**Kick-off: classroom steam engine**

Physics and technology teachers want a hand-turned, cut-open working model of a horizontal double-acting steam engine with a slide valve. Pictures don't show pupils how the valve and piston work together, or how an engine is reversed. There is no boiler, pressure, water or motor.

**What it must show**
- Piston, valve and steam passages in plain view from one side, with at least 50 mm of piston travel for the back row.
- Running in both directions, changed by hand while the model stands on the desk.
- Steam shut off before 90 % of the stroke in normal running, and before 60 % when the teacher shortens the admission, so that expansion can be taught.

**Use**
- Turned with less than 5 N at the hand. The reversing control moves with less than 15 N. Both stay where they are left.
- Pupils are rough: 100 N in any direction on any part made for the hand, with the other hand steadying the model and the mechanism free to move, must bend nothing.
- It stands unaided on a desk tilted by 10 degrees, and doesn't scratch it.
- Dry indoor rooms, bare hands, many years of service. A school technician must be able to dismantle it with common hand tools.

**Limits**
- It fits a cupboard space 400 mm long, 170 mm deep and 260 mm high.
- 6 kg at most, since teachers carry it between rooms.
- It connects to no other equipment.

**Business**
- 400 a year. This is a premium teaching aid: clarity and life come before price, but waste is still waste.
- We have a general machine shop, a paint booth and assembly benches. Local suppliers do plastics moulding, sheet-metal work, die casting, plating, iron and aluminium founding, and woodwork. Catalogue parts are easy to get.

# The design

**What the class has to see**

The view rules the layout. Everything that explains steam must lie in one upright plane facing the class, and nothing may cross in front of it. The loads are small in use and large in abuse: a few newtons to turn the engine, 100 N when a pupil leans on it.

I take a crank radius of 30 mm, so a stroke of 60 mm, and a connecting rod of 136 mm. An 80 mm stroke would be easier to see. At the same rod ratio it adds at least 10 × 4.5 mm of rod and 20 mm of cylinder, which takes the 361.5 mm engine past 425 mm. That misses the cupboard.

**One casting holds every line**

Cylinder, guide and bearing could be separate blocks on a bed, but each would need lining up. I make one grey iron frame with its section face to the front. Half bore, guide slot and port face are then milled in one clamping.

The bore is 80 mm long and the piston 9 mm thick, which leaves 5.5 mm at each end. The piston is a disc cut flat, 40.8 mm in a 41 mm bore. Cross pins through both ends of its rod keep the cut face upright.

**Wheel in front, valve gear behind**

A second bearing in front of the flywheel would stand in the handle's path, so the wheel is overhung on a 10 mm shaft in a bearing 25.8 mm long. With 100 N at the handle's tip, 65 mm in front of the bearing, the shaft sees 6,500 / 98 = 66 MPa.

The valve gear could sit between frame and wheel. Its two eccentrics take 21 mm of shaft, would push the wheel out by as much, and would hide the guide. They go behind the frame. The price is that the reversing gear is best seen from the back.

The connecting rod starts just in front of the frame's face and ends in front of the wheel, so it is a flat bar with a 19 mm joggle.

**Making the steam shut off early**

A valve just as long as its ports, driven square to the crank, admits steam for the whole stroke and teaches no expansion. I give the valve 2 mm of lap at each end: 26 mm long over 4 mm ports that stand 9 mm each side of the middle. The eccentrics are advanced by 31 degrees to suit, which puts them 57 and 61 degrees from the crank.

With a valve swing of about 4.3 mm each way, the port closes near 121 degrees of crank, or (1 − cos 121°) / 2 = 76 % of the stroke. The short connecting rod makes the two ends unequal. I estimate 66 to 79 %.

**Reversing and shortening with one lever**

A single eccentric that slips round the shaft would reverse the engine, but could not shorten the admission. Two eccentrics and a curved slotted link do both. Each eccentric has a 4.5 mm offset and drives one end of the link. A die block in the slot takes the motion of whichever part of the link is level with it.

The link's end pins are 54 mm apart. The lever's 68 mm arm, turning 20 degrees each way, lifts the link by 68 × (sin 28° + sin 12°) = 46 mm, nearly from one pin to the other. A rocker with two 24 mm arms carries the motion up to the valve rod.

**A lever that stays put**

The hanging gear weighs roughly 0.2 kg, which is 0.13 N·m on the arm. A greased disc spring presses the lever on its boss with about 250 N. At a friction of 0.2 and radii of about 8 mm on the boss and 5 mm under the screw's head, that holds 0.65 N·m, or 5 N at the grip. A ball plunger clicks into dimples at mid gear and 10 degrees each way. Two cast lugs stop the lever.

**Pieces for rough hands**

- **Crank pin:** 100 N at the handle's tip bends the 3.8 mm thread relief with 3,200 / 5.4 = 590 MPa. Free-cutting steel yields near 400 MPa, so the pin is tempered 42CrMo4, which yields near 700 MPa at 30 HRC. The tension from tightening isn't in this sum.
- **Lever:** 6 mm S355. Pushed backward at its tip, it sees 100 × 137 / 68 = 200 MPa beside the hub.
- **Frame screws:** two M6 from below. The same push puts 100 × 207 / 16 / 2 = 650 N on each.

**A base that can be carried**

The base is 238 × 148 mm, and its top is 22 mm above the desk. Solid iron would be about 610 cm³, or 4.4 kg, and would take the engine to about 8 kg. Hollowed to walls of 5 to 8 mm it is about 1.7 kg. Four rubber pads stand 1 mm proud of the feet.

**How 400 a year are made**

Dies and moulds don't pay at this number.

- **Base, frame and wheel** are sand-cast iron. They need draft, and 1.5 mm of stock on most machined faces. The frame's bearing and lever bosses are much thicker than the 9 mm web that carries them, so the foundry must feed each with its own riser.
- **Rods, link, lever, rocker, keeper and strap** are laser-cut from 2, 4 and 6 mm sheet. Bearing eyes are reamed, and the link's slot is milled.
- **Crosshead and piston** are free-cutting bar steel. Valve and die block are brass. All four are machined.
- **Shaft, piston rod, crank pin, pivot screws, handle and eccentric sheaves** are turned.
- **Bought:** standard screws, crank washer, cross pins, disc spring, ball plunger and pads.

The pivots are shouldered screws, since rivets could not be undone in a school. Their threads get removable locking compound.

**Putting it together**

1. Stick the pads to the base and screw on the frame.
2. Pin crosshead, rod and piston together, lay them in from the front, and fit the keeper behind.
3. Fit rocker, lever, spring and plunger from behind, then valve, valve rod and strap from the front.
4. Pass the wheel's shaft through the bearing.
5. Add link, die block, eccentric rods and sheaves from behind.
6. Finish with washer, connecting rod, crank pin and handle.

**Check against the brief**

- **View:** met for piston, valve and passages. The link works behind the frame.
- **Travel:** met, 60 mm.
- **Both directions:** met by the two eccentrics.
- **Shut-off:** estimated at 79 % at the latest in full gear, and 39 to 54 % with the lever at 10 degrees. To be tested.
- **Turning under 5 N, wheel staying put:** to be tested. A weight opposite the crank balances pin and rod.
- **Lever under 15 N, staying put:** estimated at 5 to 7 N, and up to 12 N out of a notch. To be tested.
- **100 N:** shaft and lever bar pass by sum. The crank pin isn't shown to pass until its tightening tension is added. The frame, the set screws and the lever's screw joint are to be tested. That screw must be worked out first, since its head takes about 100 × 163 / 18.5 = 880 N off centre.
- **Tilt of 10 degrees:** met by sum. With the centre of gravity as high as the shaft, 117 mm, the weight shifts 21 mm. Even if it all lay in the wheel's plane, 25 mm in front of the middle, it would stay inside the pads, which are 64 mm out.
- **No scratches:** met by the pads.
- **Many years, bare hands:** not shown. Wear of the pivots and rust on the blackened steel are to be tested. The bare handle is leaded brass, so a lead-free alloy or a coating must be settled.
- **Hand tools:** met with screwdrivers, hex keys, a spanner and a pin punch. The round handle needs padded pliers.
- **Size:** met, 361.5 mm long, 149 mm deep from handle to base, 229 mm high with the lever upright.
- **Mass:** estimated at 5.4 kg, to be weighed.
- **Cost:** not costed.

Some weak spots stay. The frame's milled outer edges are not chamfered and must be brushed before painting. Some of its cast steps have sharp inside corners, which need fillets before the pattern is made. Frame, keeper and strap are located by hand. Nothing protects the valve gear if a pencil blocks the valve: 100 N at the handle becomes 100 × 30 / 4.5 = 670 N at the eccentric, which can bend the valve's drive pin. The drive needs a piece that slips or shears first. The open cylinder, guide and spokes can pinch fingers: a guard has to be designed, or the buyer asked how pupils will be kept clear.

design.py (build123d, millimetres) builds the pieces and their assembly, and ends with product, the parts list, where each made piece names the folder of its shop programs. Its other words: bodies: what moves as one, the first standing still; joins: how the copies of a body hold; joints: a tree, each at 0 in the pose drawn; flexible: thin and springy; stops: copies that meet at the end of a range; loops: pins that close a linkage; followers: pushed along until they touch; order: each copy with the way it comes from, and how far; show: about six seconds of the product at work; yearly: how many are made in a year; spec: the ratings, loads, sizes and flows of such a product. Part 1 of 2:

FILE: design.py
"""Sectional classroom steam engine, turned by hand, with link reversing gear."""
from math import acos, atan2, degrees, radians, tan

from build123d import *


# Engine pieces are drawn in elevation: x toward the shaft, y up from the
# cylinder's axis, z toward the viewer from the section face.
AXIS = 117  # above the bench
DRAFT, STOCK = 1.5, 1.5  # of castings: degrees, and mm for machining
THIN_SHEET, SHEET, THICK_SHEET = 2, 4, 6
GAP = 0.3  # play on each side of a link

# Base
BASE_L, BASE_H = 238, 22
BASE_W = 148
SLOPE, LEDGE, LEDGE_H = 11, 5, 18
TOP_L, TOP_W = BASE_L - 2 * (SLOPE + LEDGE), BASE_W - 2 * (SLOPE + LEDGE)
SKIRT_H, FEET_H, FEET = 6, 2, 18
RUBBER_D, RUBBER_H, RUBBER_OUT, RUBBER_SEAT_D = 12, 3.5, 1, 13  # a pad sunk in each foot
BASE_WALL, HOLLOW_INSET, BOLT_SEAT = 5, 22, 13  # hollow below
BOLT_X, BOLT_Z = 40, -9

# Frame
PLATE, CHEST_D, FOOT_D, FOOT_STOCK = 12, 16, 32, 2.5
RELIEF = 3  # depth of the sunk panels
FOOT_Y, FOOT_H, HALF_W = BASE_H - AXIS, 7, 65
WAIST_R, TOE_R, BORDER, PANEL_W, PANEL_TOP = 18, 16, 6, 112, -27
BAR_H, GUIDE_X, GUIDE_L, GUIDE_H, GUIDE_R = 46, 1, 112, 22, 3.5
REBATE_L, REBATE_H, REBATE, RIB = 118, 28, 4, 4
CYL_X, CYL_L, CYL_D, BORE_L, BORE_D, BORE_R = -113, 96, 66, 80, 41, 4
CHEST_L, CHEST_TOP = 67, 61.5
ROOM_L, ROOM_H, ROOM_D, ROOM_R, PORT_FACE = 50, 21, 10.5, 2.5, 35
STUB_L, STUB_TOP, INLET = 22, 68, 6
PORT, PORT_X, EXHAUST, GROOVE = 4, 9, 6, 3
PASSAGE_X, PASSAGE_Y = 38, 28.5
EXHAUST_D, EXHAUST_END = 4, -26.5  # outlet at the back
DRAIN_X, DRAIN_Y, DRAIN_D = 41, -27, 6
ROD_GROOVE = 7.3
QUADRANT_R, QUADRANT_W, QUADRANT_WAIST, BAND, NOTCH_R = 105.5, 73, 38, 8, 14.5
TRACK_W, DETENT_R, DIMPLE_D, DIMPLE_ANGLE = 10, 100, 2.4, 120  # the lever's track on the quadrant's back
NOTCHES = (-10, 0, 10)  # degrees of the lever: half cut-off each way, and mid gear
SHAFT, SHAFT_D, JOURNAL = Vector(128, 0), 10, 9.97
BEARING_FRONT, BEARING_L, BEARING_D, OIL_D, OIL_Z = 1, 25.8, 26, 2, -17
STOP_L, STOP_H, STOP_X, STOP_Y = 12, 9, 31.5, 18.5  # lugs that stop the lever, each side of its pivot

# Wheel, crank and piston
WHEEL_D, RIM, WEIGHT_R, HUB_D, WEB_R = 145, 6.5, 57, 44, 10
SPOKES, SPOKE_ROOT, SPOKE_TIP = 6, 8.5, 7
WHEEL_BACK, WHEEL_T, WHEEL_FACE, RIM_EDGE = 12, 8, 22, 0.8
BOSS_D, BOSS_L, BOSS_Z, WHEEL_SCREW_Z = 24, 8, 1.1, 5.5
PAD_R, PAD_W, PAD_T, PAD_ANGLE = 65, 12, 2, 52  # pad behind the weight, which brings the crank into balance
CRANK_R, CRANK_PIN_D, CRANK_ANGLE = 30, 8, -94
HEX, HEX_T, HANDLE_D, HANDLE_L, HANDLE_R = 13, 5, 8, 32, 3
CRANK_THREAD, HANDLE_THREAD = 9, 7
CRANK_PIN_L, WASHER_T = 7, 1.6  # the washer keeps the rod off the hub; the spare length takes up the joggle's scatter
CON_L, CON_W, JOGGLE, JOGGLE_AT, JOGGLE_ANGLE, BEND_R = 136, 16, 19, 11, 43, 4
CROSS_L, CROSS_X, CROSS_FRONT = 22, -2, 5
FLANGE_H, TONGUE_H, FLANGE_Z = REBATE_H - 0.6, GUIDE_H - 0.08, 0.1 - REBATE
KEEPER_Y, KEEPER_Z = 6.5, -REBATE - RIB - 0.05
PISTON_D, PISTON_T, PISTON_ROD_D, PISTON_ROD_L = BORE_D - 0.2, 9, 7, 87.5
SPIGOT_D, SPIGOT_L, SPIGOT_FIT, SOCKET_L = 6, 8, 0.02, 9  # the rod's ends
CROSS_PIN_D, CROSS_PIN_L, CROSS_PIN_AT = 2.5, 12, PISTON_T / 2  # a spring pin through each end keeps the piston's cut face upright

# Valve
LAP, ADVANCE, SLANT = 2, 31, 2  # steam lap; the sheaves' advance in degrees, from a line that slants down to the die
VALVE_L, VALVE_H, VALVE_T = 2 * (PORT_X + LAP) + PORT, 12, ROOM_D - 0.2
HOLLOW_L, HOLLOW_H, HOLLOW_D = 2 * PORT_X - PORT, 4, 6
CROWN_L, CROWN_H, LIP_H = 18, 6, 2
YOKE_PLAY, YOKE_Y, NIB_R = 0.15, PORT_FACE + 2.7, 2.5  # the rod's yoke straddles the crown, and its nib holds the valve on its face
STEM_Y, STEM_H, STEM_TAIL, STEM_L, BLOCK_L, STEM_EYE, PIN_Y = 44.5, 5, 18, 79.3, 30, 13, PORT_FACE + CROWN_H
STEM_Z, STEM_WAY, WAY_DEPTH = -GAP, STEM_H + 1.4, SHEET + 2 * GAP  # the play lets the rod follow the rocker's arc
STRAP, STRAP_W, STRAP_SCREW = Vector(-84, STEM_Y), 6, 7  # keeps the rod in its way
ROCKER, ROCKER_ARM, ROCKER_W = Vector(-29, 18), 24, 10

# Reversing lever and link motion
LEVER, LUG_R, THROW = Vector(77.5, -40), 13, 20
LEVER_L, LEVER_W, LEVER_HUB, GRIP_RIBS = 152, 14, 14, (93, 109, 114, 119)
GRIP, RIB_CUTTER, RIB_DEPTH, LEVER_EDGE = [(5.2, 124), (4.9, 134)], 3, 0.5, 1.5
LEVER_ARM, ARM_DROP, LEVER_PIN_D = 68, 8, 10
HUB_T, HUB_SEAT_D = 5.4, 30  # milled to size, so the spring's set doesn't follow the sheet's thickness
ECC, SHEAVE_D, FLANGE_D, STRAP_D = 4.5, 24, 30, 34
ECC_ANGLES = [SLANT + side * (90 - ADVANCE) for side in (-1, 1)]  # from the crank; the rocker inverts their motion
ECC_ROD_L, LIFTER_L, EYE = 139, 48.5, 12
LINK_R, LINK_PIN, LINK_LUG = 153, 27, 16
SLOT_W, SLOT_L, LINK_WALL, DIE_W, DIE_L, DIE_R = 10, 77, 4, 9.92, 10, 2.5
PIN_D, HEAD_D, HEAD_T, PIN_THREAD = 6, 10, 2.5, 6
FLAT, FLAT_L = 0.5, 5  # for the set screws
SPRING_D, SPRING_BORE, SPRING_T, SPRING_CONE, SPRING_SET = 20, 10.2, 0.5, 0.65, 0.45  # DIN 2093 C 20
PLUNGER_D, PLUNGER_L, BALL_D, BALL_STROKE, BALL_OUT = 5, 12, 3, 0.9, 0.3  # ball plunger; BALL_OUT on the plain track

# Faces of the layers behind the frame
LEVER_Z = -17
LEVER_BACK = LEVER_Z - THICK_SHEET
LEVER_SEAT, ROCKER_SEAT = LEVER_BACK + HUB_T, LEVER_Z + GAP
TRACK_Z, STOP_FOOT, STOP_TOP = LEVER_Z + 0.5, LEVER_Z + 1, LEVER_BACK + 0.5
LINK_Z = LEVER_BACK - THICK_SHEET - 2 * GAP
ROD_A_Z = LINK_Z + SHEET + GAP
LINK_BACK = LINK_Z - THICK_SHEET
ROD_B_Z = LINK_BACK - GAP
SHOULDER = SHEET + 2 * GAP
SHEAVE_L = SHOULDER + THICK_SHEET
DIE_T = LEVER_BACK - GAP - LINK_BACK
SHEAVE_Z = (ROD_A_Z + GAP, ROD_B_Z + GAP)
SHEAVE_SCREW_Z = -SHOULDER - THICK_SHEET / 2
SHAFT_END = SHEAVE_Z[1] - SHEAVE_L
WHEEL_SCREW_ANGLE = ECC_ANGLES[0] + 180
SHAFT_FLATS = [(WHEEL_SCREW_ANGLE, WHEEL_SCREW_Z), *[(angle + 180, z + SHEAVE_SCREW_Z) for angle, z in zip(ECC_ANGLES, SHEAVE_Z)]]

# Slotted screws: shoulder diameter and length, thread size and length, head diameter and height
PIVOT_SCREW = (PIN_D, SHOULDER, 4, PIN_THREAD, HEAD_D, HEAD_T)
LONG_PIVOT_SCREW = (PIN_D, THICK_SHEET + 2 * GAP, 4, PIN_THREAD, HEAD_D, HEAD_T)
DIE_SCREW = (PIN_D, DIE_T + 2 * GAP, 4, PIN_THREAD, SLOT_W + 3, HEAD_T)  # its head spans the slot and retains the link
LEVER_SCREW = (LEVER_PIN_D, HUB_T + SPRING_T + SPRING_CONE - SPRING_SET, 5, 8, 15, 3)
COLLAR_L, VALVE_PIN_L = -LEVER_Z - WAY_DEPTH, 6.5  # the valve screw has a collar behind the rod instead of a head
SCREW_SLOT, SLOT_DEPTH, HEAD_EDGE, RUNNING = 1.5, 1.2, 0.6, 0.05  # RUNNING comes off shoulders, crank pin and sheaves
PITCH = {2: 0.4, 3: 0.5, 4: 0.7, 5: 0.8, 6: 1}
TAP_DRILL = {d: round(d - pitch, 1) for d, pitch in PITCH.items()}
UNDERCUT = {4: (3, 1.2), 5: (3.8, 1.2), 6: (4.6, 1.5)}  # thread reliefs: diameter and width
TAP_DEPTH = {"strap": 5, "rocker": 7.5, "lever": 9.3, "foot": 13, "wrist": 7.5, "keeper": 7, "handle": 8.5}

UP = (Align.CENTER, Align.CENTER, Align.MIN)
DOWN = (Align.CENTER, Align.CENTER, Align.MAX)
RISING = (Align.CENTER, Align.MIN)


def polar(length, angle):
    return Vector(length, 0).rotate(Axis.Z, angle)


def heading(a, b):
    return degrees(atan2(b.Y - a.Y, b.X - a.X))


def meet(a, ra, b, rb):
    """The joint of two links from a and b, left of the line from a to b."""
    d = (b - a).length
    return a + polar(ra, heading(a, b) + degrees(acos((ra**2 + d**2 - rb**2) / (2 * ra * d))))


def level(z):
    return Plane.XY.offset(z)


def rear(place, z):
    return Plane((place.X, place.Y, z), z_dir=(0, 0, -1))


def drafted(sketch, start, end, angle=DRAFT):
    """A cast feature: the sketch at level start, narrowing toward level end."""
    with BuildPart() as feature:
        extrude(sketch.sketch, abs(end - start), dir=(0, 0, 1), taper=angle)
    return Pos(Z=start) * (feature.part if end > start else feature.part.mirror(Plane.XY))


def tapped_hole(d, depth):
    """A blind thread, drilled a pitch and a half deeper."""
    Hole(d / 2, depth)
    Hole(TAP_DRILL[d] / 2, depth + 1.5 * PITCH[d])


def near(points, *places):
    return [points.sort_by_distance(Vector(place))[0] for place in places]


FEET_AT = [Vector(x * (BASE_L - FEET - 1.5) / 2, y * (BASE_W - FEET - 1.5) / 2) for x in (-1, 1) for y in (-1, 1)]
DIMPLES = [LEVER + polar(DETENT_R, 90 + angle) for angle in NOTCHES]
DIMPLE_DEPTH = DIMPLE_D / 2 / tan(radians(DIMPLE_ANGLE / 2))
CROSS_PIN_X = CROSS_X - CROSS_L / 2 + CROSS_PIN_AT
STRAP_SCREWS = [STRAP + (0, side * STRAP_SCREW) for side in (-1, 1)]
ARM_END = polar(LEVER_ARM, 180 + ARM_DROP)
LINK_EYES = [Vector(LINK_LUG, side * LINK_PIN) for side in (-1, 0, 1)]
EXHAUST_AT = Vector(CYL_X, PASSAGE_Y)
DRAINS = [Vector(CYL_X + side * DRAIN_X, DRAIN_Y) for side in (-1, 1)]
# Width and centre line of each steam groove
GROOVES = [(EXHAUST, [Vector(CYL_X, PORT_FACE + 1), EXHAUST_AT])] + [
    (width, [Vector(CYL_X + side * x, y) for x, y in path])
    for side in (-1, 1)
    for width, path in (
        (PORT, [(PORT_X, PORT_FACE + 1), (PORT_X, PASSAGE_Y + 1)]),
        (GROOVE, [(PORT_X + 1, PASSAGE_Y), (PASSAGE_X, PASSAGE_Y), (PASSAGE_X, BORE_D / 2 - 3)]),
        (GROOVE, [(PASSAGE_X - 1, 3 - BORE_D / 2), (DRAIN_X, DRAIN_Y)]),
    )
]
# Place, diameter and face of each boss behind the frame
BACK_BOSSES = [(SHAFT, BEARING_D, BEARING_FRONT - BEARING_L), (LEVER, 22, LEVER_SEAT), (ROCKER, 8.5, ROCKER_SEAT)]


def base_feet():
    with BuildSketch() as feet:
        with Locations(FEET_AT):
            RectangleRounded(FEET, FEET, 3.5)
    return feet


def base_pattern():
    """Parted at the skirt's lower edge."""
    with BuildPart() as base:
        for z, inset in (FEET_H, 0), (SKIRT_H, 0.15), (LEDGE_H, SLOPE):
            with BuildSketch(level(z)):
                RectangleRounded(BASE_L - 2 * inset, BASE_W - 2 * inset, 3)
        loft(ruled=True)
        fillet(edges().group_by(Axis.Z)[-1], 2.5)
        with BuildSketch(level(LEDGE_H)):
            RectangleRounded(TOP_L, TOP_W, 3)
        extrude(amount=BASE_H - LEDGE_H + STOCK, taper=DRAFT)
        ledge = faces().filter_by(Plane.XY).sort_by(Axis.Z)[-2]
        fillet(ledge.inner_wires()[0].edges(), 2)
        add(drafted(base_feet(), FEET_H, RUBBER_OUT))
    return base.part


def base_core():
    with BuildPart() as core:
        for z, inset in (FEET_H, BASE_WALL), (BASE_H - BASE_WALL, HOLLOW_INSET):
            with BuildSketch(level(z)):
                RectangleRounded(BASE_L - 2 * inset, BASE_W - 2 * inset, 4)
        loft(ruled=True)
        add(drafted(base_feet(), FEET_H, BASE_H, -DRAFT), mode=Mode.SUBTRACT)
        with Locations((-BOLT_X, 0, BOLT_SEAT - STOCK), (BOLT_X, 0, BOLT_SEAT - STOCK)):
            Cone(10, 16, BASE_H - BASE_WALL - BOLT_SEAT + STOCK, align=UP, mode=Mode.SUBTRACT)
    return core.part


def make_base():
    with BuildPart() as base:
        add(base_pattern())
        add(base_core(), mode=Mode.SUBTRACT)
        split(bisect_by=level(BASE_H), keep=Keep.BOTTOM)
        with Locations((-BOLT_X, 0, BOLT_SEAT), (BOLT_X, 0, BOLT_SEAT)):
            Cylinder(6, STOCK, align=DOWN, mode=Mode.SUBTRACT)
            Hole(6.6 / 2)
        with Locations(level(RUBBER_H)), Locations(FEET_AT):
            Cylinder(RUBBER_SEAT_D / 2, RUBBER_H, align=DOWN, mode=Mode.SUBTRACT)
    return base.part


def pedestal_outline():
    with BuildSketch() as pedestal:
        with BuildLine():
            toe = Polyline((0, FOOT_Y), (HALF_W - 1, FOOT_Y), (HALF_W - 1, FOOT_Y + FOOT_H - 0.5))
            ankle = JernArc(toe @ 1, (0, 1), TOE_R, 60)
            waist = JernArc(ankle @ 1, ankle % 1, WAIST_R, -150)
            Polyline(waist @ 1, (HALF_W, PANEL_TOP + BORDER), (0, PANEL_TOP + BORDER))
            mirror(about=Plane.YZ)
        make_face()
    return pedestal.sketch


def frame_pattern():
    """Parted at the floor of the sunk panels."""
    with BuildSketch() as barrel:
        with Locations((CYL_X, 0)):
            Rectangle(CYL_L, CYL_D)
    with BuildSketch() as chest:  # with its inlet stub
        with Locations((CYL_X, 0)):
            Rectangle(CHEST_L, CHEST_TOP, align=RISING)
            Rectangle(STUB_L, STUB_TOP, align=RISING)
        fillet(near(vertices(), *[(CYL_X + side * STUB_L / 2, CHEST_TOP) for side in (-1, 1)]), 1.5)
    with BuildSketch() as block:
        add([barrel.sketch, chest.sketch])
        fillet(near(vertices(), *[(CYL_X + side * CHEST_L / 2, CYL_D / 2) for side in (-1, 1)]), 1.5)
    with BuildSketch() as outline:
        with Locations(LEVER):  # quadrant
            Circle(QUADRANT_R)
        with Locations((LEVER.X, 0)):
            Rectangle(QUADRANT_W, QUADRANT_R, align=RISING, mode=Mode.INTERSECT)
        with Locations((LEVER.X, BAR_H / 2 + NOTCH_R)), GridLocations(QUADRANT_WAIST + 4 * NOTCH_R, 0, 2, 1):
            SlotOverall(4 * NOTCH_R, 2 * NOTCH_R, mode=Mode.SUBTRACT)
        with Locations(LEVER):  # lug for the lever
            Circle(LUG_R)
            Rectangle(2 * LUG_R, -LEVER.Y, align=RISING)
        SlotCenterPoint((0, 0), SHAFT, BAR_H)
        add([pedestal_outline(), block.sketch])
        fillet(near(vertices(), (LEVER.X + LUG_R, -BAR_H / 2)), 8)
        fillet(near(vertices(), (LEVER.X - LUG_R, LEVER.Y - 1), (-HALF_W, BAR_H / 2), (-HALF_W, -CYL_D / 2)), 2)
    with BuildSketch() as raised:  # all but the thin web round the bearing
        with Locations(LEVER):
            Circle(QUADRANT_R + 1)
            Circle(QUADRANT_R - BAND, mode=Mode.SUBTRACT)
        with Locations((HALF_W - 1, BAR_H / 2 + 5)):
            Rectangle(BASE_L, 2 * AXIS, align=Align.MAX)
        add(block.sketch)
        add(outline.sketch, mode=Mode.INTERSECT)
    with BuildSketch() as track:
        with Locations(LEVER):
            Circle(QUADRANT_R + 1)
            Circle(QUADRANT_R - TRACK_W, mode=Mode.SUBTRACT)
        with Locations((LEVER.X, BAR_H)):
            Rectangle(QUADRANT_W + 2, QUADRANT_R, align=RISING, mode=Mode.INTERSECT)
        add(outline.sketch, mode=Mode.INTERSECT)
    with BuildSketch() as stops:
        with Locations((LEVER.X, STOP_Y)), GridLocations(2 * STOP_X, 0, 2, 1):
            RectangleRounded(STOP_L, STOP_H, 2)
    with BuildSketch() as panel:
        offset(pedestal_outline(), -BORDER, kind=Kind.INTERSECTION)
        with Locations((0, FOOT_Y)):
            Rectangle(PANEL_W, AXIS, align=RISING, mode=Mode.INTERSECT)
        offset(amount=-3.5)
        offset(amount=3.5)  # rounds its corners
    with BuildSketch() as foot:
        with Locations((0, FOOT_Y - FOOT_STOCK)):
            Rectangle(2 * HALF_W, FOOT_H + FOOT_STOCK, align=RISING)
    with BuildSketch() as bolt_pads:
        with Locations((-BOLT_X, FOOT_Y + FOOT_H + 4), (BOLT_X, FOOT_Y + FOOT_H + 4)):
            RectangleRounded(14, 20, 4)
    with BuildSketch() as guide:
        with Locations((GUIDE_X, 0)):
            RectangleRounded(GUIDE_L - 2 * STOCK, GUIDE_H - 2 * STOCK, 3)
    with BuildPart() as frame:
        add([drafted(outline, -RELIEF, -PLATE), drafted(raised, -RELIEF, 0), drafted(block, -RELIEF, STOCK)])
        for face, floor in (0, -RELIEF), (-PLATE, RELIEF - PLATE):
            with BuildPart(mode=Mode.SUBTRACT):
                add(drafted(panel, face, floor, 15))
                fillet(edges().filter_by_position(Axis.Z, floor - 0.01, floor + 0.01), 2)
        add([drafted(foot, -RELIEF, BOLT_Z + side * FOOT_D / 2) for side in (-1, 1)])
        add([drafted(bolt_pads, -RELIEF, BOLT_Z - 7), drafted(chest, -RELIEF, -CHEST_D)])
        add([drafted(track, -RELIEF, TRACK_Z - STOCK), drafted(stops, -RELIEF, STOP_TOP)])
        with BuildPart():  # the cylinder's round back
            add(drafted(barrel, -RELIEF, -CYL_D))
            with Locations((CYL_X, 0)):
                Cylinder(CYL_D / 2, CYL_L, rotation=(0, 90, 0), mode=Mode.INTERSECT)
        for place, d, face in *BACK_BOSSES, (EXHAUST_AT, 3 * EXHAUST_D, EXHAUST_END + STOCK):
            with Locations(level(face - STOCK)), Locations(place):
                Cone(d / 2, d / 2 + 0.4, -face + STOCK - PLATE + 1, align=UP)
        with Locations(level(-RELIEF)), Locations(SHAFT):
            Cone(BOSS_D / 2 + 0.4, BOSS_D / 2, RELIEF + BEARING_FRONT + STOCK, align=UP)
        roots = edges().filter_by(GeomType.CIRCLE).filter_by(lambda edge: edge.is_closed and -PLATE - 0.1 < edge.center().Z < 0)
        fillet(roots.filter_by(lambda edge: edge.arc_center.X > LEVER.X + 1), 2)
        for face in 0, -PLATE:
            add(drafted(guide, face, -RELIEF), mode=Mode.SUBTRACT)
    return frame.part


def frame_core():
    """The half bore and the steam chest, both with stock for milling."""
    with BuildSketch() as bore:
        with Locations((CYL_X, 0)):
            Rectangle(BORE_L - 2 * STOCK, CYL_D)
    with BuildSketch() as room:
        with Locations((CYL_X, PORT_FACE + ROOM_H / 2)):
            RectangleRounded(ROOM_L - 2 * STOCK, ROOM_H - 2 * STOCK, 3)
    with BuildPart() as core:
        with Locations((CYL_X, 0)):
            Cylinder(BORE_D / 2 - STOCK, CYL_L, rotation=(0, 90, 0))
            Box(CYL_L, BORE_D - 2 * STOCK, STOCK, align=UP)
        add(drafted(bore, STOCK, -BORE_D), mode=Mode.INTERSECT)
        fillet(edges().filter_by(lambda edge: edge.bounding_box().size.Z > 1), 3)
        add(drafted(room, STOCK, STOCK - ROOM_D))
        fillet(faces().filter_by(Plane.XY).sort_by(Axis.Z)[0].edges(), 2)
    return core.part

def make_frame():
    with BuildPart() as frame:
        add(frame_pattern())
        add(frame_core(), mode=Mode.SUBTRACT)
        split(bisect_by=Plane.XZ.offset(-FOOT_Y), keep=Keep.BOTTOM)
        with Locations((CYL_X, 0)):  # section face
            Box(CYL_L + 2, 2 * STUB_TOP, STOCK, align=UP, mode=Mode.SUBTRACT)
        for place, d, face in BACK_BOSSES:
            with Locations(level(face)), Locations(place):
                Cylinder(d / 2 + 1, STOCK, align=DOWN, mode=Mode.SUBTRACT)
        with Locations((LEVER.X, BAR_H + 10, TRACK_Z)):  # the lever's track
            Box(QUADRANT_W + 2, BAR_H, STOCK, align=DOWN, mode=Mode.SUBTRACT)
        with Locations(level(TRACK_Z)), Locations(DIMPLES):
            Cone(DIMPLE_D / 2, 0, DIMPLE_DEPTH, align=UP, mode=Mode.SUBTRACT)
        with BuildSketch(level(STOP_FOOT)):  # flanks of the stops
            with Locations([Location(LEVER, side * THROW) for side in (-1, 1)]), Locations((0, STOP_Y - LEVER.Y + 5)):
                Rectangle(LEVER_W, 3 * STOP_H)
        extrude(amount=-PLATE, mode=Mode.SUBTRACT)
        with Locations(level(BEARING_FRONT)), Locations(SHAFT):
            Cylinder(BOSS_D, STOCK, align=UP, mode=Mode.SUBTRACT)
        with BuildPart(mode=Mode.SUBTRACT):  # half bore
            with Locations((CYL_X, 0)):
                Cylinder(BORE_D / 2, BORE_L, rotation=(0, 90, 0))
            fillet(edges().filter_by(GeomType.CIRCLE), BORE_R)
        with BuildSketch():  # guide slot, with a rebate on each side
            with Locations((GUIDE_X, 0)):
                RectangleRounded(GUIDE_L, GUIDE_H, GUIDE_R)
        extrude(amount=-PLATE, mode=Mode.SUBTRACT)
        for z, depth in (0, -REBATE), (-REBATE - RIB, -PLATE):
            with BuildSketch(level(z)):
                with Locations((GUIDE_X, 0)):
                    RectangleRounded(REBATE_L, REBATE_H, GUIDE_R)
            extrude(amount=depth, mode=Mode.SUBTRACT)
        with BuildSketch():  # steam chest
            with Locations((CYL_X, PORT_FACE + ROOM_H / 2)):
                RectangleRounded(ROOM_L, ROOM_H, ROOM_R)
        extrude(amount=-ROOM_D, mode=Mode.SUBTRACT)
        with Locations(STRAP):  # way for the valve rod
            Box(20, STEM_WAY, WAY_DEPTH, align=DOWN, mode=Mode.SUBTRACT)
        with BuildSketch():  # ports, passages and drains
            for width, path in GROOVES:
                for a, b in zip(path, path[1:]):
                    with Locations((a + b) / 2):
                        SlotCenterToCenter((b - a).length, width, rotation=heading(a, b))
            with Locations(DRAINS):
                Circle(DRAIN_D / 2)
        extrude(amount=-GROOVE, mode=Mode.SUBTRACT)
        with Locations((CYL_X, CHEST_TOP)):
            Cylinder(INLET / 2, 20, rotation=(90, 0, 0), mode=Mode.SUBTRACT)
        with Locations((CYL_X + CYL_L / 2, 0)):
            Cylinder(ROD_GROOVE / 2, 24, rotation=(0, 90, 0), mode=Mode.SUBTRACT)
        with Locations(EXHAUST_AT):
            Hole(EXHAUST_D / 2)
        with Locations(SHAFT):
            Hole(SHAFT_D / 2)
        with Locations(STRAP_SCREWS):
            tapped_hole(2, TAP_DEPTH["strap"])
        with Locations(rear(ROCKER, ROCKER_SEAT)):
            tapped_hole(4, TAP_DEPTH["rocker"])
        with Locations(rear(LEVER, LEVER_SEAT)):
            tapped_hole(5, TAP_DEPTH["lever"])
        with Locations([Plane((x, FOOT_Y, BOLT_Z), z_dir=(0, -1, 0)) for x in (-BOLT_X, BOLT_X)]):
            tapped_hole(6, TAP_DEPTH["foot"])
        with Locations(Plane((SHAFT.X, BEARING_D / 2, OIL_Z), z_dir=(0, 1, 0))):  # oil hole
            Hole(OIL_D / 2, BEARING_D / 2)
    return frame.part


def wheel_window(radius, corner):
    half = 180 / SPOKES
    with BuildSketch() as window:
        flank = [polar(r, half) + polar(width / 2, half - 90) for r, width in ((HUB_D / 3, SPOKE_ROOT), (WHEEL_D / 2 + 8, SPOKE_TIP))]
        Polygon(*[(p.X, -p.Y) for p in flank], *flank[::-1], align=None)
        Circle(radius, mode=Mode.INTERSECT)
        Circle(HUB_D / 2 + 0.5, mode=Mode.SUBTRACT)
        fillet(vertices().group_by(Axis.Y)[0] + vertices().group_by(Axis.Y)[-1], corner)
        fillet(vertices().group_by(Axis.X)[0], 2)
    return window.sketch


def wheel_pattern():
    """The crank points along x. Parted in the middle of the rim."""
    middle, sides = WHEEL_BACK + WHEEL_T / 2, (WHEEL_BACK, WHEEL_BACK + WHEEL_T)
    with BuildSketch() as disc:
        Circle(WHEEL_D / 2 + STOCK)
    with BuildSketch() as web:
        Circle(HUB_D / 2)
        with Locations((CRANK_R, 0)):
            Circle(WEB_R)
        with BuildLine():
            lean = degrees(acos((HUB_D / 2 - WEB_R) / CRANK_R))
            Polyline([polar(HUB_D / 2, lean), polar(HUB_D / 2, -lean),
                      polar(WEB_R, -lean) + (CRANK_R, 0), polar(WEB_R, lean) + (CRANK_R, 0)], close=True)
        make_face()
    with BuildSketch() as windows:
        with PolarLocations(0, SPOKES - 1, 180 + 360 / SPOKES, 360 - 360 / SPOKES):
            add(wheel_window(WHEEL_D / 2 - RIM, 2))
        add(wheel_window(WEIGHT_R, 6), rotation=180)  # leaves the balance weight
        offset(web.sketch, 0.3, mode=Mode.SUBTRACT)
    with BuildSketch() as pad:
        SlotArc(CenterArc((0, 0), PAD_R, 180 - PAD_ANGLE / 2, PAD_ANGLE), PAD_W)
    with BuildPart() as wheel:
        add([drafted(disc, middle, face, 3) for face in sides])
        for face in sides:
            add(drafted(windows, face, middle, 5), mode=Mode.SUBTRACT)
        fillet([edge for face in faces().filter_by(Plane.XY) for wire in face.inner_wires() for edge in wire.edges()], 1)
        add([drafted(web, middle, WHEEL_FACE - 1, 3), drafted(pad, WHEEL_BACK, WHEEL_BACK - PAD_T, 45)])
        for x, d in (0, BOSS_D), (CRANK_R, CON_W):
            with Locations((x, 0, WHEEL_FACE - 1)):
                Cone(d / 2 + 0.3, d / 2, 1 + STOCK, align=UP)
        with Locations((0, 0, WHEEL_BACK)):
            Cone(BOSS_D / 2 + STOCK, BOSS_D / 2 + STOCK + 0.3, WHEEL_BACK - BOSS_Z + STOCK, align=DOWN)
        fillet(edges().filter_by(GeomType.CIRCLE).filter_by(lambda edge: abs(edge.radius - BOSS_D / 2 - STOCK - 0.3) < 0.01), 2)
    return wheel.part


def make_flywheel():
    with BuildPart() as wheel:
        add(wheel_pattern())
        with BuildSketch(Plane.XZ):  # the turned outline
            back, front, rim = BOSS_Z + BOSS_L, WHEEL_BACK + WHEEL_T, WHEEL_D / 2
            Polygon((0, BOSS_Z), (BOSS_D / 2, BOSS_Z), (BOSS_D / 2, back), (rim, back), (rim, front - RIM_EDGE),
                    (rim - 2 - RIM_EDGE, front + 2), (0, WHEEL_FACE), align=None)
        revolve(axis=Axis.Z, mode=Mode.INTERSECT)
        Hole(SHAFT_D / 2)
        with Locations((CRANK_R, 0)):
            Hole(6 / 2)
        with Locations(Plane(polar(BOSS_D / 2, WHEEL_SCREW_ANGLE) + (0, 0, WHEEL_SCREW_Z), z_dir=polar(1, WHEEL_SCREW_ANGLE))):
            Hole(4 / 2, BOSS_D / 2)
    return wheel.part


def threaded_end(d, length):
    """Half section of a stud, from its shoulder out: relief, thread, chamfer."""
    r, root, width = d / 2, UNDERCUT[d][0] / 2, UNDERCUT[d][1]
    return [(root, 0), (root, width), (r, width), (r, length - r + root), (root, length)]


def turned(profile):
    """The body of a half section of (radius, z) points."""
    with BuildPart() as body:
        with BuildSketch(Plane.XZ):
            Polygon((0, profile[0][1]), *profile, (0, profile[-1][1]), align=None)
        revolve(axis=Axis.Z)
    return body.part


def stud(d, length, z, way):
    """Half section of a thread that stands on level z and points up (1) or down (-1)."""
    return [(r, z + way * out) for r, out in threaded_end(d, length)][::way]


def screw_profile(d, length, thread, thread_l, head, head_t):
    r, top = (d - RUNNING) / 2, length + head_t
    return [*stud(thread, thread_l, 0, -1), (r, 0), (r, length), (head / 2, length), (head / 2, top - HEAD_EDGE), (head / 2 - HEAD_EDGE, top)]


def slotted(profile):
    with BuildPart() as screw:
        add(turned(profile))
        with Locations(faces().sort_by(Axis.Z)[-1]):
            Box(20, SCREW_SLOT, SLOT_DEPTH, align=DOWN, mode=Mode.SUBTRACT)
    return screw.part


def make_pivot_screw():
    return slotted(screw_profile(*PIVOT_SCREW))


def make_long_pivot_screw():
    return slotted(screw_profile(*LONG_PIVOT_SCREW))


def make_die_screw():
    return slotted(screw_profile(*DIE_SCREW))


def make_valve_screw():
    r, top = (PIN_D - RUNNING) / 2, COLLAR_L + VALVE_PIN_L
    return slotted([*stud(4, PIN_THREAD, 0, -1), (HEAD_D / 2, 0), (HEAD_D / 2, COLLAR_L), (r, COLLAR_L), (r, top - HEAD_EDGE), (r - HEAD_EDGE, top)])


def make_lever_screw():
    return slotted(screw_profile(*LEVER_SCREW))


def make_crankshaft():
    with BuildPart() as shaft:
        with Locations(level(SHAFT_END)):
            Cylinder(JOURNAL / 2, WHEEL_FACE - SHAFT_END, align=UP)
        chamfer(edges().filter_by(GeomType.CIRCLE), 0.5)
        for angle, z in SHAFT_FLATS:
            with Locations(level(z)), PolarLocations(SHAFT_D / 2, 1, angle):
                Box(2 * FLAT, SHAFT_D, FLAT_L, mode=Mode.SUBTRACT)
    return shaft.part


def make_crank_pin():
    r = (CRANK_PIN_D - RUNNING) / 2
    with BuildPart() as pin:
        add(turned([*stud(6, CRANK_THREAD, 0, -1), (r, 0), (r, CRANK_PIN_L + HEX_T), *stud(5, HANDLE_THREAD, CRANK_PIN_L + HEX_T, 1)]))
        with BuildPart():
            with BuildSketch(level(CRANK_PIN_L)):
                RegularPolygon(HEX / 2, 6, major_radius=False)
            extrude(amount=HEX_T)
            with Locations(level(CRANK_PIN_L + HEX_T)):  # chamfered like a nut
                Cone(HEX / 2 + HEX_T, HEX / 2, HEX_T, align=DOWN, mode=Mode.INTERSECT)
    return pin.part


def make_handle():
    with BuildPart() as handle:
        Cylinder(HANDLE_D / 2, HANDLE_L, align=UP)
        fillet(edges().group_by(Axis.Z)[-1], HANDLE_R)
        with Locations(rear(Vector(), 0)):
            tapped_hole(5, TAP_DEPTH["handle"])
    return handle.part


def make_connecting_rod():
    """The wrist's eye is at the origin; the joggle carries the bar in front of the wheel."""
    with BuildPart() as rod:
        with BuildSketch(Plane.XZ):
            top = JOGGLE_AT + JOGGLE / tan(radians(JOGGLE_ANGLE))
            with BuildLine():
                FilletPolyline((-CON_W, SHEET / 2), (JOGGLE_AT, SHEET / 2), (top, JOGGLE + SHEET / 2),
                               (CON_L + CON_W, JOGGLE + SHEET / 2), radius=BEND_R + SHEET / 2)
                offset(amount=SHEET / 2)
            make_face()
        extrude(amount=CON_W, both=True)
        with BuildSketch():
            SlotCenterPoint((CON_L / 2, 0), (CON_L, 0), CON_W)
        extrude(amount=2 * JOGGLE, mode=Mode.INTERSECT)
        Hole(PIN_D / 2)
        with Locations((CON_L, 0)):
            Hole(CRANK_PIN_D / 2)
    return rod.part


def make_crosshead():
    with BuildPart() as head:
        with Locations((CROSS_X, 0, CROSS_FRONT)):
            Box(CROSS_L, FLANGE_H, CROSS_FRONT - FLANGE_Z, align=DOWN)
            Box(CROSS_L, TONGUE_H, CROSS_FRONT - KEEPER_Z, align=DOWN)
        with Locations(level(CROSS_FRONT)):
            tapped_hole(4, TAP_DEPTH["wrist"])
        with Locations([rear(Vector(CROSS_X, y), KEEPER_Z) for y in (-KEEPER_Y, KEEPER_Y)]):
            tapped_hole(3, TAP_DEPTH["keeper"])
        with Locations(Plane((CROSS_X - CROSS_L / 2, 0, 0), z_dir=(-1, 0, 0))):
            Hole(SPIGOT_D / 2, SOCKET_L)
        with Locations((CROSS_PIN_X, 0)):
            Hole(CROSS_PIN_D / 2)
    return head.part


def make_keeper():
    with BuildPart() as keeper:
        with BuildSketch():
            RectangleRounded(CROSS_L, FLANGE_H, 2)
            with GridLocations(0, 2 * KEEPER_Y, 1, 2):
                Circle(3.4 / 2, mode=Mode.SUBTRACT)
        extrude(amount=THIN_SHEET)
    return keeper.part


def make_piston():
    with BuildPart() as piston:
        Cylinder(PISTON_D / 2, PISTON_T, rotation=(0, 90, 0))
        split(bisect_by=level(CROSS_FRONT), keep=Keep.BOTTOM)
        with Locations(Plane.YZ):
            Hole(SPIGOT_D / 2)
        Hole(CROSS_PIN_D / 2)
    return piston.part


def make_piston_rod():
    with BuildPart() as rod:
        with Locations(level(-SPIGOT_L)):
            Cylinder((SPIGOT_D - SPIGOT_FIT) / 2, PISTON_ROD_L + 2 * SPIGOT_L, align=UP)
        chamfer(edges().filter_by(GeomType.CIRCLE), 0.5)
        Cylinder(PISTON_ROD_D / 2, PISTON_ROD_L, align=UP)
        with Locations([Plane((0, 0, z), z_dir=(1, 0, 0)) for z in (-CROSS_PIN_AT, PISTON_ROD_L + CROSS_PIN_AT)]):
            Hole(CROSS_PIN_D / 2)
    return rod.part


def make_slide_valve():
    """Its face lies on y = 0."""
    with BuildPart() as valve:
        with BuildSketch():
            Rectangle(VALVE_L, LIP_H, align=RISING)
            Rectangle(CROWN_L, VALVE_H, align=RISING)
        extrude(amount=-VALVE_T)
        with Locations((0, VALVE_H)):  # step for the rod, which keeps the valve in the chest
            Box(VALVE_L, 2 * (VALVE_H - CROWN_H), WAY_DEPTH, align=DOWN, mode=Mode.SUBTRACT)
        with BuildSketch(Plane.XZ):  # exhaust hollow
            RectangleRounded(HOLLOW_L, 2 * HOLLOW_D, 2)
        extrude(amount=-HOLLOW_H, mode=Mode.SUBTRACT)
    return valve.part


def valve_rod_outline(stock=0):
    """The valve's middle is at x = 0; stock is left on the yoke's flanks."""
    with BuildSketch() as rod:
        with Locations((-STEM_TAIL, STEM_Y + STEM_H / 2)):
            Rectangle(STEM_TAIL + STEM_L, STEM_H, align=(Align.MIN, Align.MAX))
        with Locations((STEM_L, STEM_Y + STEM_H / 2)):
            Rectangle(BLOCK_L, VALVE_H - 0.5, align=Align.MAX)
        with Locations((STEM_L, PIN_Y)):
            Circle(STEM_EYE / 2)
        with Locations((0, YOKE_Y)):
            Rectangle(VALVE_L, STEM_Y - YOKE_Y, align=RISING)
        with Locations((0, STEM_Y - STEM_H / 2)):
            Rectangle(CROWN_L + YOKE_PLAY - 2 * stock, CROWN_H, align=(Align.CENTER, Align.MAX), mode=Mode.SUBTRACT)
        with Locations((0, PIN_Y + NIB_R)):
            Circle(NIB_R)
    return rod.sketch


def make_valve_rod():
    with BuildPart() as rod:
        extrude(valve_rod_outline(), SHEET)
        with Locations((STEM_L, PIN_Y)):
            Hole(PIN_D / 2)
    return rod.part


def make_gland_strap():
    with BuildPart() as strap:
        with BuildSketch():
            SlotCenterToCenter(2 * STRAP_SCREW, STRAP_W, rotation=90)
            with GridLocations(0, 2 * STRAP_SCREW, 1, 2):
                Circle(2.4 / 2, mode=Mode.SUBTRACT)
        extrude(amount=THIN_SHEET)
    return strap.part


def make_rocker():
    with BuildPart() as rocker:
        with BuildSketch():
            SlotCenterToCenter(2 * ROCKER_ARM, ROCKER_W)
            Circle(EYE / 2)
        extrude(amount=THICK_SHEET)
        Hole(PIN_D / 2)
        with GridLocations(2 * ROCKER_ARM, 0, 2, 1):
            Hole(4 / 2)
    return rocker.part


def make_lever():
    """Upright, in mid gear."""
    with BuildPart() as lever:
        with BuildSketch():
            with BuildLine():
                shank = Polyline((0, 0), (LEVER_W / 2, 0), (LEVER_W / 2, GRIP_RIBS[2]))
                collar = TangentArc(shank @ 1, GRIP[0], tangent=(0, 1))
                neck = TangentArc(collar @ 1, GRIP[1], tangent=collar % 1)
                TangentArc(neck @ 1, (0, LEVER_L), tangent=neck % 1)
                mirror(about=Plane.YZ)
            make_face()
            fillet(vertices().sort_by(Axis.Y)[-1], 2)
            Circle(LEVER_HUB)
            with Locations(ARM_END):
                Circle(EYE / 2)
            lean = degrees(acos((LEVER_HUB - EYE / 2) / LEVER_ARM))
            left, right = (polar(1, 180 + ARM_DROP + side * lean) for side in (-1, 1))
            Polygon(left * LEVER_HUB, ARM_END + left * EYE / 2, ARM_END + right * EYE / 2, right * LEVER_HUB, align=None)
            fillet(near(vertices(), (-LEVER_W / 2, LEVER_HUB), (LEVER_W / 2, LEVER_HUB)), 4)
        extrude(amount=THICK_SHEET)
        fillet(edges().group_by(Axis.Z)[-1], LEVER_EDGE)
        with Locations(level(HUB_T)):
            Cylinder(HUB_SEAT_D / 2, THICK_SHEET, align=UP, mode=Mode.SUBTRACT)
        Hole(LEVER_PIN_D / 2)
        with Locations(ARM_END):
            Hole(4 / 2)
        with Locations((0, DETENT_R)):
            Hole(PLUNGER_D / 2)
        with Locations([(0, y, THICK_SHEET + RIB_CUTTER / 2 - RIB_DEPTH) for y in GRIP_RIBS]):
            Cylinder(RIB_CUTTER / 2, 2 * LEVER_W, rotation=(0, 90, 0), mode=Mode.SUBTRACT)
    return lever.part


def make_sheave():
    with BuildPart() as sheave:
        with Locations((ECC, 0)):
            Cylinder((SHEAVE_D - RUNNING) / 2, SHOULDER, align=DOWN)
        with Locations((ECC, 0, -SHOULDER)):
            Cylinder(FLANGE_D / 2, THICK_SHEET, align=DOWN)
        Hole(SHAFT_D / 2)
        with Locations(Plane((ECC - FLANGE_D / 2, 0, SHEAVE_SCREW_Z), z_dir=(-1, 0, 0))):
            Hole(3 / 2, FLANGE_D / 2 - ECC)
    return sheave.part


def make_eccentric_rod():
    with BuildPart() as rod:
        with BuildSketch():
            Circle(STRAP_D / 2)
            SlotCenterPoint((ECC_ROD_L / 2, 0), (ECC_ROD_L, 0), EYE)
            fillet(near(vertices(), (STRAP_D / 2, EYE / 2), (STRAP_D / 2, -EYE / 2)), 8)
        extrude(amount=SHEET)
        Hole(SHEAVE_D / 2)
        with Locations((ECC_ROD_L, 0)):
            Hole(PIN_D / 2)
    return rod.part


def arc_bar(width, length, corner):
    """A bar through the origin, curved about the link's centre."""
    with BuildSketch() as bar:
        with Locations((LINK_R, 0)):
            Circle(LINK_R + width / 2)
            Circle(LINK_R - width / 2, mode=Mode.SUBTRACT)
        Polygon((LINK_R, 0), (-LINK_R, length), (-LINK_R, -length), align=None, mode=Mode.INTERSECT)
        fillet(vertices(), corner)
    return bar.sketch


def link_outline():
    with BuildSketch() as link:
        add(arc_bar(SLOT_W + 2 * LINK_WALL, SLOT_L + 2 * LINK_WALL, 4))
        with Locations((LINK_LUG / 2 + 2, 0)):  # spine for the three pins
            RectangleRounded(LINK_LUG + EYE - 4, 2 * LINK_PIN + EYE, EYE / 2)
    return link.sketch

def make_link():
    with BuildPart() as link:
        extrude(link_outline(), THICK_SHEET)
        extrude(arc_bar(SLOT_W, SLOT_L, DIE_R), THICK_SHEET, mode=Mode.SUBTRACT)
        with Locations(LINK_EYES):
            Hole(4 / 2)
    return link.part


def make_die_block():
    with BuildPart() as die:
        extrude(arc_bar(DIE_W, DIE_L, DIE_R), DIE_T)
        Hole(PIN_D / 2)
    return die.part


def make_lifting_link():
    with BuildPart() as link:
        with BuildSketch():
            SlotCenterPoint((LIFTER_L / 2, 0), (0, 0), EYE)
        extrude(amount=THICK_SHEET)
        with Locations((0, 0), (LIFTER_L, 0)):
            Hole(PIN_D / 2)
    return link.part


def cap_screw(d, length, head, head_t, key):
    with BuildPart() as screw:
        Cylinder(d / 2, length, align=DOWN)
        Cylinder(head / 2, head_t, align=UP)
        with BuildSketch(level(head_t)):
            RegularPolygon(key / 2, 6, major_radius=False)
        extrude(amount=-head_t / 2, mode=Mode.SUBTRACT)
    return screw.part


def pan_screw(d, length, head, head_t):
    with BuildPart() as screw:
        Cylinder(d / 2, length, align=DOWN)
        Cylinder(head / 2, head_t, align=UP)
        fillet(edges().group_by(Axis.Z)[-1], head_t / 2)
        with Locations(level(head_t)), PolarLocations(0, 2, angular_range=180):
            Box(d, d / 4, head_t / 2, align=DOWN, mode=Mode.SUBTRACT)
    return screw.part


def set_screw(d, length):
    with BuildPart() as screw:
        Cylinder(d / 2, length, align=DOWN)
        chamfer(edges().group_by(Axis.Z)[0], d / 8)
        with BuildSketch():
            RegularPolygon(d / 4, 6, major_radius=False)
        extrude(amount=-2, mode=Mode.SUBTRACT)
    return screw.part


def make_cross_pin():
    """ISO 8752, as fitted; its slot faces along x."""
    with BuildPart() as pin:
        Cylinder(CROSS_PIN_D / 2, CROSS_PIN_L, align=DOWN)
        chamfer(edges().filter_by(GeomType.CIRCLE), 0.5, 0.25)
        Hole(CROSS_PIN_D / 2 - 0.5)
        with Locations((CROSS_PIN_D / 2, 0)):
            Box(CROSS_PIN_D, 0.3, CROSS_PIN_L, align=DOWN, mode=Mode.SUBTRACT)
    return pin.part


def make_plunger():
    """Its nose lies on z = 0."""
    with BuildPart() as body:
        Cylinder(PLUNGER_D / 2, PLUNGER_L, align=DOWN)
        chamfer(edges().filter_by(GeomType.CIRCLE), 0.4)
        Hole(BALL_D / 2 + 0.05, 0.6 * PLUNGER_L)
        with Locations(level(-PLUNGER_L)):
            Box(PLUNGER_D, 0.8, 0.9, align=UP, mode=Mode.SUBTRACT)
    return body.part


def make_plunger_ball():
    with BuildPart() as ball:
        with Locations(level(BALL_STROKE - BALL_D / 2)):
            Sphere(BALL_D / 2)
    return ball.part


def make_rubber_pad():
    with BuildPart() as pad:
        Cone(RUBBER_D / 2 - 0.8, RUBBER_D / 2, RUBBER_H, align=DOWN)
        fillet(edges().group_by(Axis.Z)[0], 1)
    return pad.part


def make_crank_washer():  # ISO 7089, size 8
    with BuildPart() as washer:
        Cylinder(16 / 2, WASHER_T, align=UP)
        Hole(8.4 / 2)
    return washer.part


def make_disc_spring():
    """Drawn unloaded: the lever screw's head presses it down by SPRING_SET, to about 250 N. Greased."""
    with BuildPart() as spring:
        with BuildSketch(Plane.XZ):
            outer, inner = SPRING_D / 2, SPRING_BORE / 2
            Polygon((outer, 0), (outer, SPRING_T), (inner, SPRING_T + SPRING_CONE), (inner, SPRING_CONE), align=None)
        revolve(axis=Axis.Z)
    return spring.part


CRANK_PIN = SHAFT + polar(CRANK_R, CRANK_ANGLE)
WRIST = Vector(CRANK_PIN.X - (CON_L**2 - CRANK_PIN.Y**2) ** 0.5, 0)
PISTON = WRIST + (CROSS_X - CROSS_L / 2 - PISTON_ROD_L - PISTON_T / 2, 0)
ECC_A, ECC_B = (SHAFT + polar(ECC, CRANK_ANGLE + angle) for angle in ECC_ANGLES)
LIFT_PIN = LEVER + ARM_END.rotate(Axis.Z, THROW)
SADDLE = LIFT_PIN + polar(LIFTER_L, 115)
for _ in range(20):  # the link settles between its three rods
    PIN_A = meet(SADDLE, LINK_PIN, ECC_A, ECC_ROD_L)
    PIN_B = meet(ECC_B, ECC_ROD_L, PIN_A, 2 * LINK_PIN)
    SADDLE = LIFT_PIN + polar(LIFTER_L, heading(LIFT_PIN, (PIN_A + PIN_B) / 2))
LINK_ANGLE = heading(PIN_B, PIN_A) - 90
LINK_CENTRE = SADDLE + polar(LINK_R - LINK_LUG, LINK_ANGLE)
DIE = meet(LINK_CENTRE, LINK_R, ROCKER, ROCKER_ARM)
VALVE_PIN = ROCKER * 2 - DIE
YOKE = Vector(VALVE_PIN.X - (STEM_L**2 - (VALVE_PIN.Y - PIN_Y) ** 2) ** 0.5, PIN_Y)
DETENT = LEVER + polar(DETENT_R, 90 + THROW)


def at(place, z, angle=0):
    """From the elevation to the bench."""
    return Pos(Z=AXIS) * Rot(X=90) * Pos(*tuple(place)[:2], z) * Rot(Z=angle)


def behind(place, z):
    return at(place, z) * Rot(X=180)


def spot(place, z):
    return list(at(place, z).position)


def radial(angle, z, length):
    """A set screw with its tip on a flat of the shaft."""
    return at(SHAFT, z, CRANK_ANGLE + angle) * Pos(X=SHAFT_D / 2 - FLAT + length) * Rot(Y=90)


if __name__ == "__main__":
    pivot_screw, long_pivot_screw = make_pivot_screw(), make_long_pivot_screw()
    sheave, eccentric_rod = make_sheave(), make_eccentric_rod()
    assembly = Compound(children=[
        Pos(Y=-BOLT_Z) * make_base(),  # Base-1
        at((0, 0), 0) * make_frame(),  # Frame-1
        *[Pos(x, -BOLT_Z, BOLT_SEAT) * Rot(X=180) * cap_screw(6, 20, 10, 6, 5) for x in (-BOLT_X, BOLT_X)],  # Base screw
        *[Pos(foot + (0, -BOLT_Z, RUBBER_H)) * make_rubber_pad() for foot in FEET_AT],  # Rubber pad
        at(SHAFT, 0, CRANK_ANGLE) * make_flywheel(),  # Flywheel-1
        at(SHAFT, 0, CRANK_ANGLE) * make_crankshaft(),  # Crankshaft-1
        radial(*SHAFT_FLATS[0], 6) * set_screw(4, 6),  # Wheel set screw-1
        at(CRANK_PIN, WHEEL_FACE, 30) * make_crank_pin(),  # Crank pin-1
        at(CRANK_PIN, WHEEL_FACE) * make_crank_washer(),  # Crank washer-1
        at(CRANK_PIN, WHEEL_FACE + CRANK_PIN_L + HEX_T) * make_handle(),  # Handle-1
        at(WRIST, CROSS_FRONT + GAP, heading(WRIST, CRANK_PIN)) * make_connecting_rod(),  # Connecting rod-1
        at(WRIST, 0) * make_crosshead(),  # Crosshead-1
        at(WRIST, CROSS_FRONT) * pivot_screw,  # Pivot screw-1
        at(WRIST + (CROSS_X, 0), KEEPER_Z - THIN_SHEET) * make_keeper(),  # Keeper-1
        *[behind(WRIST + (CROSS_X, y), KEEPER_Z - THIN_SHEET) * pan_screw(3, 8, 5.6, 2.4) for y in (-KEEPER_Y, KEEPER_Y)],  # Keeper screw
        at(PISTON, 0) * make_piston(),  # Piston-1
        at(PISTON + (PISTON_T / 2, 0), 0) * Rot(Y=90) * make_piston_rod(),  # Piston rod-1
        *[at(place, CROSS_FRONT) * make_cross_pin() for place in (PISTON, WRIST + (CROSS_PIN_X, 0))],  # Cross pin
        at((YOKE.X, PORT_FACE), 0) * make_slide_valve(),  # Slide valve-1
        at(YOKE, STEM_Z - SHEET, heading(YOKE, VALVE_PIN)) * Pos(Y=-PIN_Y) * make_valve_rod(),  # Valve rod-1
        at(STRAP, 0) * make_gland_strap(),  # Gland strap-1
        *[at(place, THIN_SHEET) * pan_screw(2, 6, 4, 1.6) for place in STRAP_SCREWS],  # Strap screw
        at(ROCKER, LEVER_BACK, heading(DIE, ROCKER)) * make_rocker(),  # Rocker-1
        behind(ROCKER, ROCKER_SEAT) * long_pivot_screw,  # Long pivot screw-1
        at(VALVE_PIN, LEVER_Z) * make_valve_screw(),  # Valve screw-1
        at(DIE, LINK_BACK, heading(DIE, LINK_CENTRE)) * make_die_block(),  # Die block-1
        behind(DIE, LEVER_BACK) * make_die_screw(),  # Die screw-1
        at(SADDLE, LINK_BACK, LINK_ANGLE) * Pos(X=-LINK_LUG) * make_link(),  # Slotted link-1
        at(PIN_A, LINK_Z) * pivot_screw,  # Pivot screw-2
        at(SADDLE, LINK_Z) * long_pivot_screw,  # Long pivot screw-3
        behind(PIN_B, LINK_BACK) * pivot_screw,  # Pivot screw-3
        at(ECC_A, ROD_A_Z - SHEET, heading(ECC_A, PIN_A)) * eccentric_rod,  # Eccentric rod-1
        at(ECC_B, ROD_B_Z - SHEET, heading(ECC_B, PIN_B)) * eccentric_rod,  # Eccentric rod-2
        *[at(SHAFT, z, CRANK_ANGLE + angle) * sheave for angle, z in zip(ECC_ANGLES, SHEAVE_Z)],  # Sheave
        *[radial(*flat, 6) * set_screw(3, 6) for flat in SHAFT_FLATS[1:]],  # Sheave set screw
        at(LEVER, LEVER_BACK, THROW) * make_lever(),  # Reversing lever-1
        behind(LEVER, LEVER_BACK) * make_disc_spring(),  # Disc spring-1
        behind(LEVER, LEVER_SEAT) * make_lever_screw(),  # Lever screw-1
        at(DETENT, TRACK_Z - BALL_OUT) * make_plunger(),  # Plunger-1
        at(DETENT, TRACK_Z - BALL_STROKE) * make_plunger_ball(),  # Plunger ball-1
        at(LIFT_PIN, LINK_Z + GAP, heading(LIFT_PIN, SADDLE)) * make_lifting_link(),  # Lifting link-1
        behind(LIFT_PIN, LEVER_BACK) * long_pivot_screw,  # Long pivot screw-2
    ])

FRONT, BACK = [0, -1, 0], [0, 1, 0]
BLACK, OLIVE, BLUED = "#1f201c paint", "#34382a paint", "blackened steel"
IRON, SHEET_STEEL, BAR_STEEL, BRASS = "cast iron", "structural steel S355", "free-cutting steel 11SMnPb30", "brass C360"
PLUNGER = "ball plunger M5 x 12, slot, steel, 6 to 12 N"
TOUGH_STEEL = "alloy steel 42CrMo4"  # bar bought quenched and tempered to about 30 HRC

# Threads that swing, turn or shake: each tapped piece, and what is screwed into it
LOCKED = {
    "Frame-1": ["Long pivot screw-1", "Lever screw-1"],
    "Flywheel-1": ["Wheel set screw-1", "Crank pin-1"],
    "Handle-1": ["Crank pin-1"],
    "Sheave-1": ["Sheave set screw-1"],
    "Sheave-2": ["Sheave set screw-2"],
    "Crosshead-1": ["Pivot screw-1", "Keeper screw-1", "Keeper screw-2"],
    "Rocker-1": ["Valve screw-1", "Die screw-1"],
    "Slotted link-1": ["Pivot screw-2", "Pivot screw-3", "Long pivot screw-3"],
    "Reversing lever-1": ["Long pivot screw-2", "Plunger-1"],
}


def made(folder, material, finish, *threads):
    return {"folder": folder, "material": material, "finish": finish} | ({"threads": threads} if threads else {})


def male(d, z, length):
    return {"male": True, "d": d, "pitch": PITCH[d], "from": (0, 0, z), "to": (0, 0, z + length)}


def female(d, place, z, length):
    start = Vector(place) + (0, 0, z)
    return {"male": False, "d": d, "pitch": PITCH[d], "from": start, "to": start + (0, 0, length)}


def hinge(name, on, moves, place, z, **more):
    return {"name": name, "type": "hinge", "on": on, "moves": moves, "at": spot(place, z), "axis": FRONT, **more}


def put(way, *copies, travel=40):
    return {"put": list(copies), "from": way, "travel": travel}


def outward(flat):
    way = polar(1, CRANK_ANGLE + SHAFT_FLATS[flat][0])
    return [way.X, 0, way.Y]


product = {
    "name": "Sectional classroom steam engine",
    "yearly": 400,
    "pieces": {
        "Base": made("base", IRON, BLACK),
        "Frame": made("frame", IRON, BLACK, female(4, ROCKER, ROCKER_SEAT, TAP_DEPTH["rocker"]), female(5, LEVER, LEVER_SEAT, TAP_DEPTH["lever"])),
        "Flywheel": made("flywheel", IRON, OLIVE, female(6, (CRANK_R, 0), WHEEL_FACE, WHEEL_BACK - WHEEL_FACE)),
        "Crankshaft": made("crankshaft", BAR_STEEL, BLUED),
        "Crank pin": made("crank_pin", TOUGH_STEEL, "nickel", male(6, 0, -CRANK_THREAD), male(5, CRANK_PIN_L + HEX_T, HANDLE_THREAD)),
        "Handle": made("handle", BRASS, "brass", female(5, (0, 0), 0, TAP_DEPTH["handle"])),
        "Connecting rod": made("connecting_rod", SHEET_STEEL, OLIVE),
        "Crosshead": made("crosshead", BAR_STEEL, BLUED, female(4, (0, 0), CROSS_FRONT, -TAP_DEPTH["wrist"])),
        "Keeper": made("keeper", SHEET_STEEL, BLUED),
        "Piston": made("piston", BAR_STEEL, BLUED),
        "Piston rod": made("piston_rod", BAR_STEEL, BLUED),
        "Slide valve": made("slide_valve", BRASS, OLIVE),
        "Valve rod": made("valve_rod", SHEET_STEEL, OLIVE),
        "Gland strap": made("gland_strap", SHEET_STEEL, BLUED),
        "Rocker": made("rocker", SHEET_STEEL, OLIVE, *[female(4, (x, 0), 0, THICK_SHEET) for x in (-ROCKER_ARM, ROCKER_ARM)]),
        "Die block": made("die_block", BRASS, "brass"),
        "Slotted link": made("slotted_link", SHEET_STEEL, BLUED, *[female(4, eye, 0, THICK_SHEET) for eye in LINK_EYES]),
        "Eccentric rod": made("eccentric_rod", SHEET_STEEL, BLUED),
        "Sheave": made("sheave", IRON, BLUED),
        "Lifting link": made("lifting_link", SHEET_STEEL, BLUED),
        "Reversing lever": made("reversing_lever", SHEET_STEEL, OLIVE, female(4, ARM_END, 0, THICK_SHEET),
                                female(PLUNGER_D, (0, DETENT_R), 0, THICK_SHEET)),
        "Pivot screw": made("pivot_screw", BAR_STEEL, BLUED, male(4, 0, -PIN_THREAD)),
        "Long pivot screw": made("long_pivot_screw", BAR_STEEL, BLUED, male(4, 0, -PIN_THREAD)),
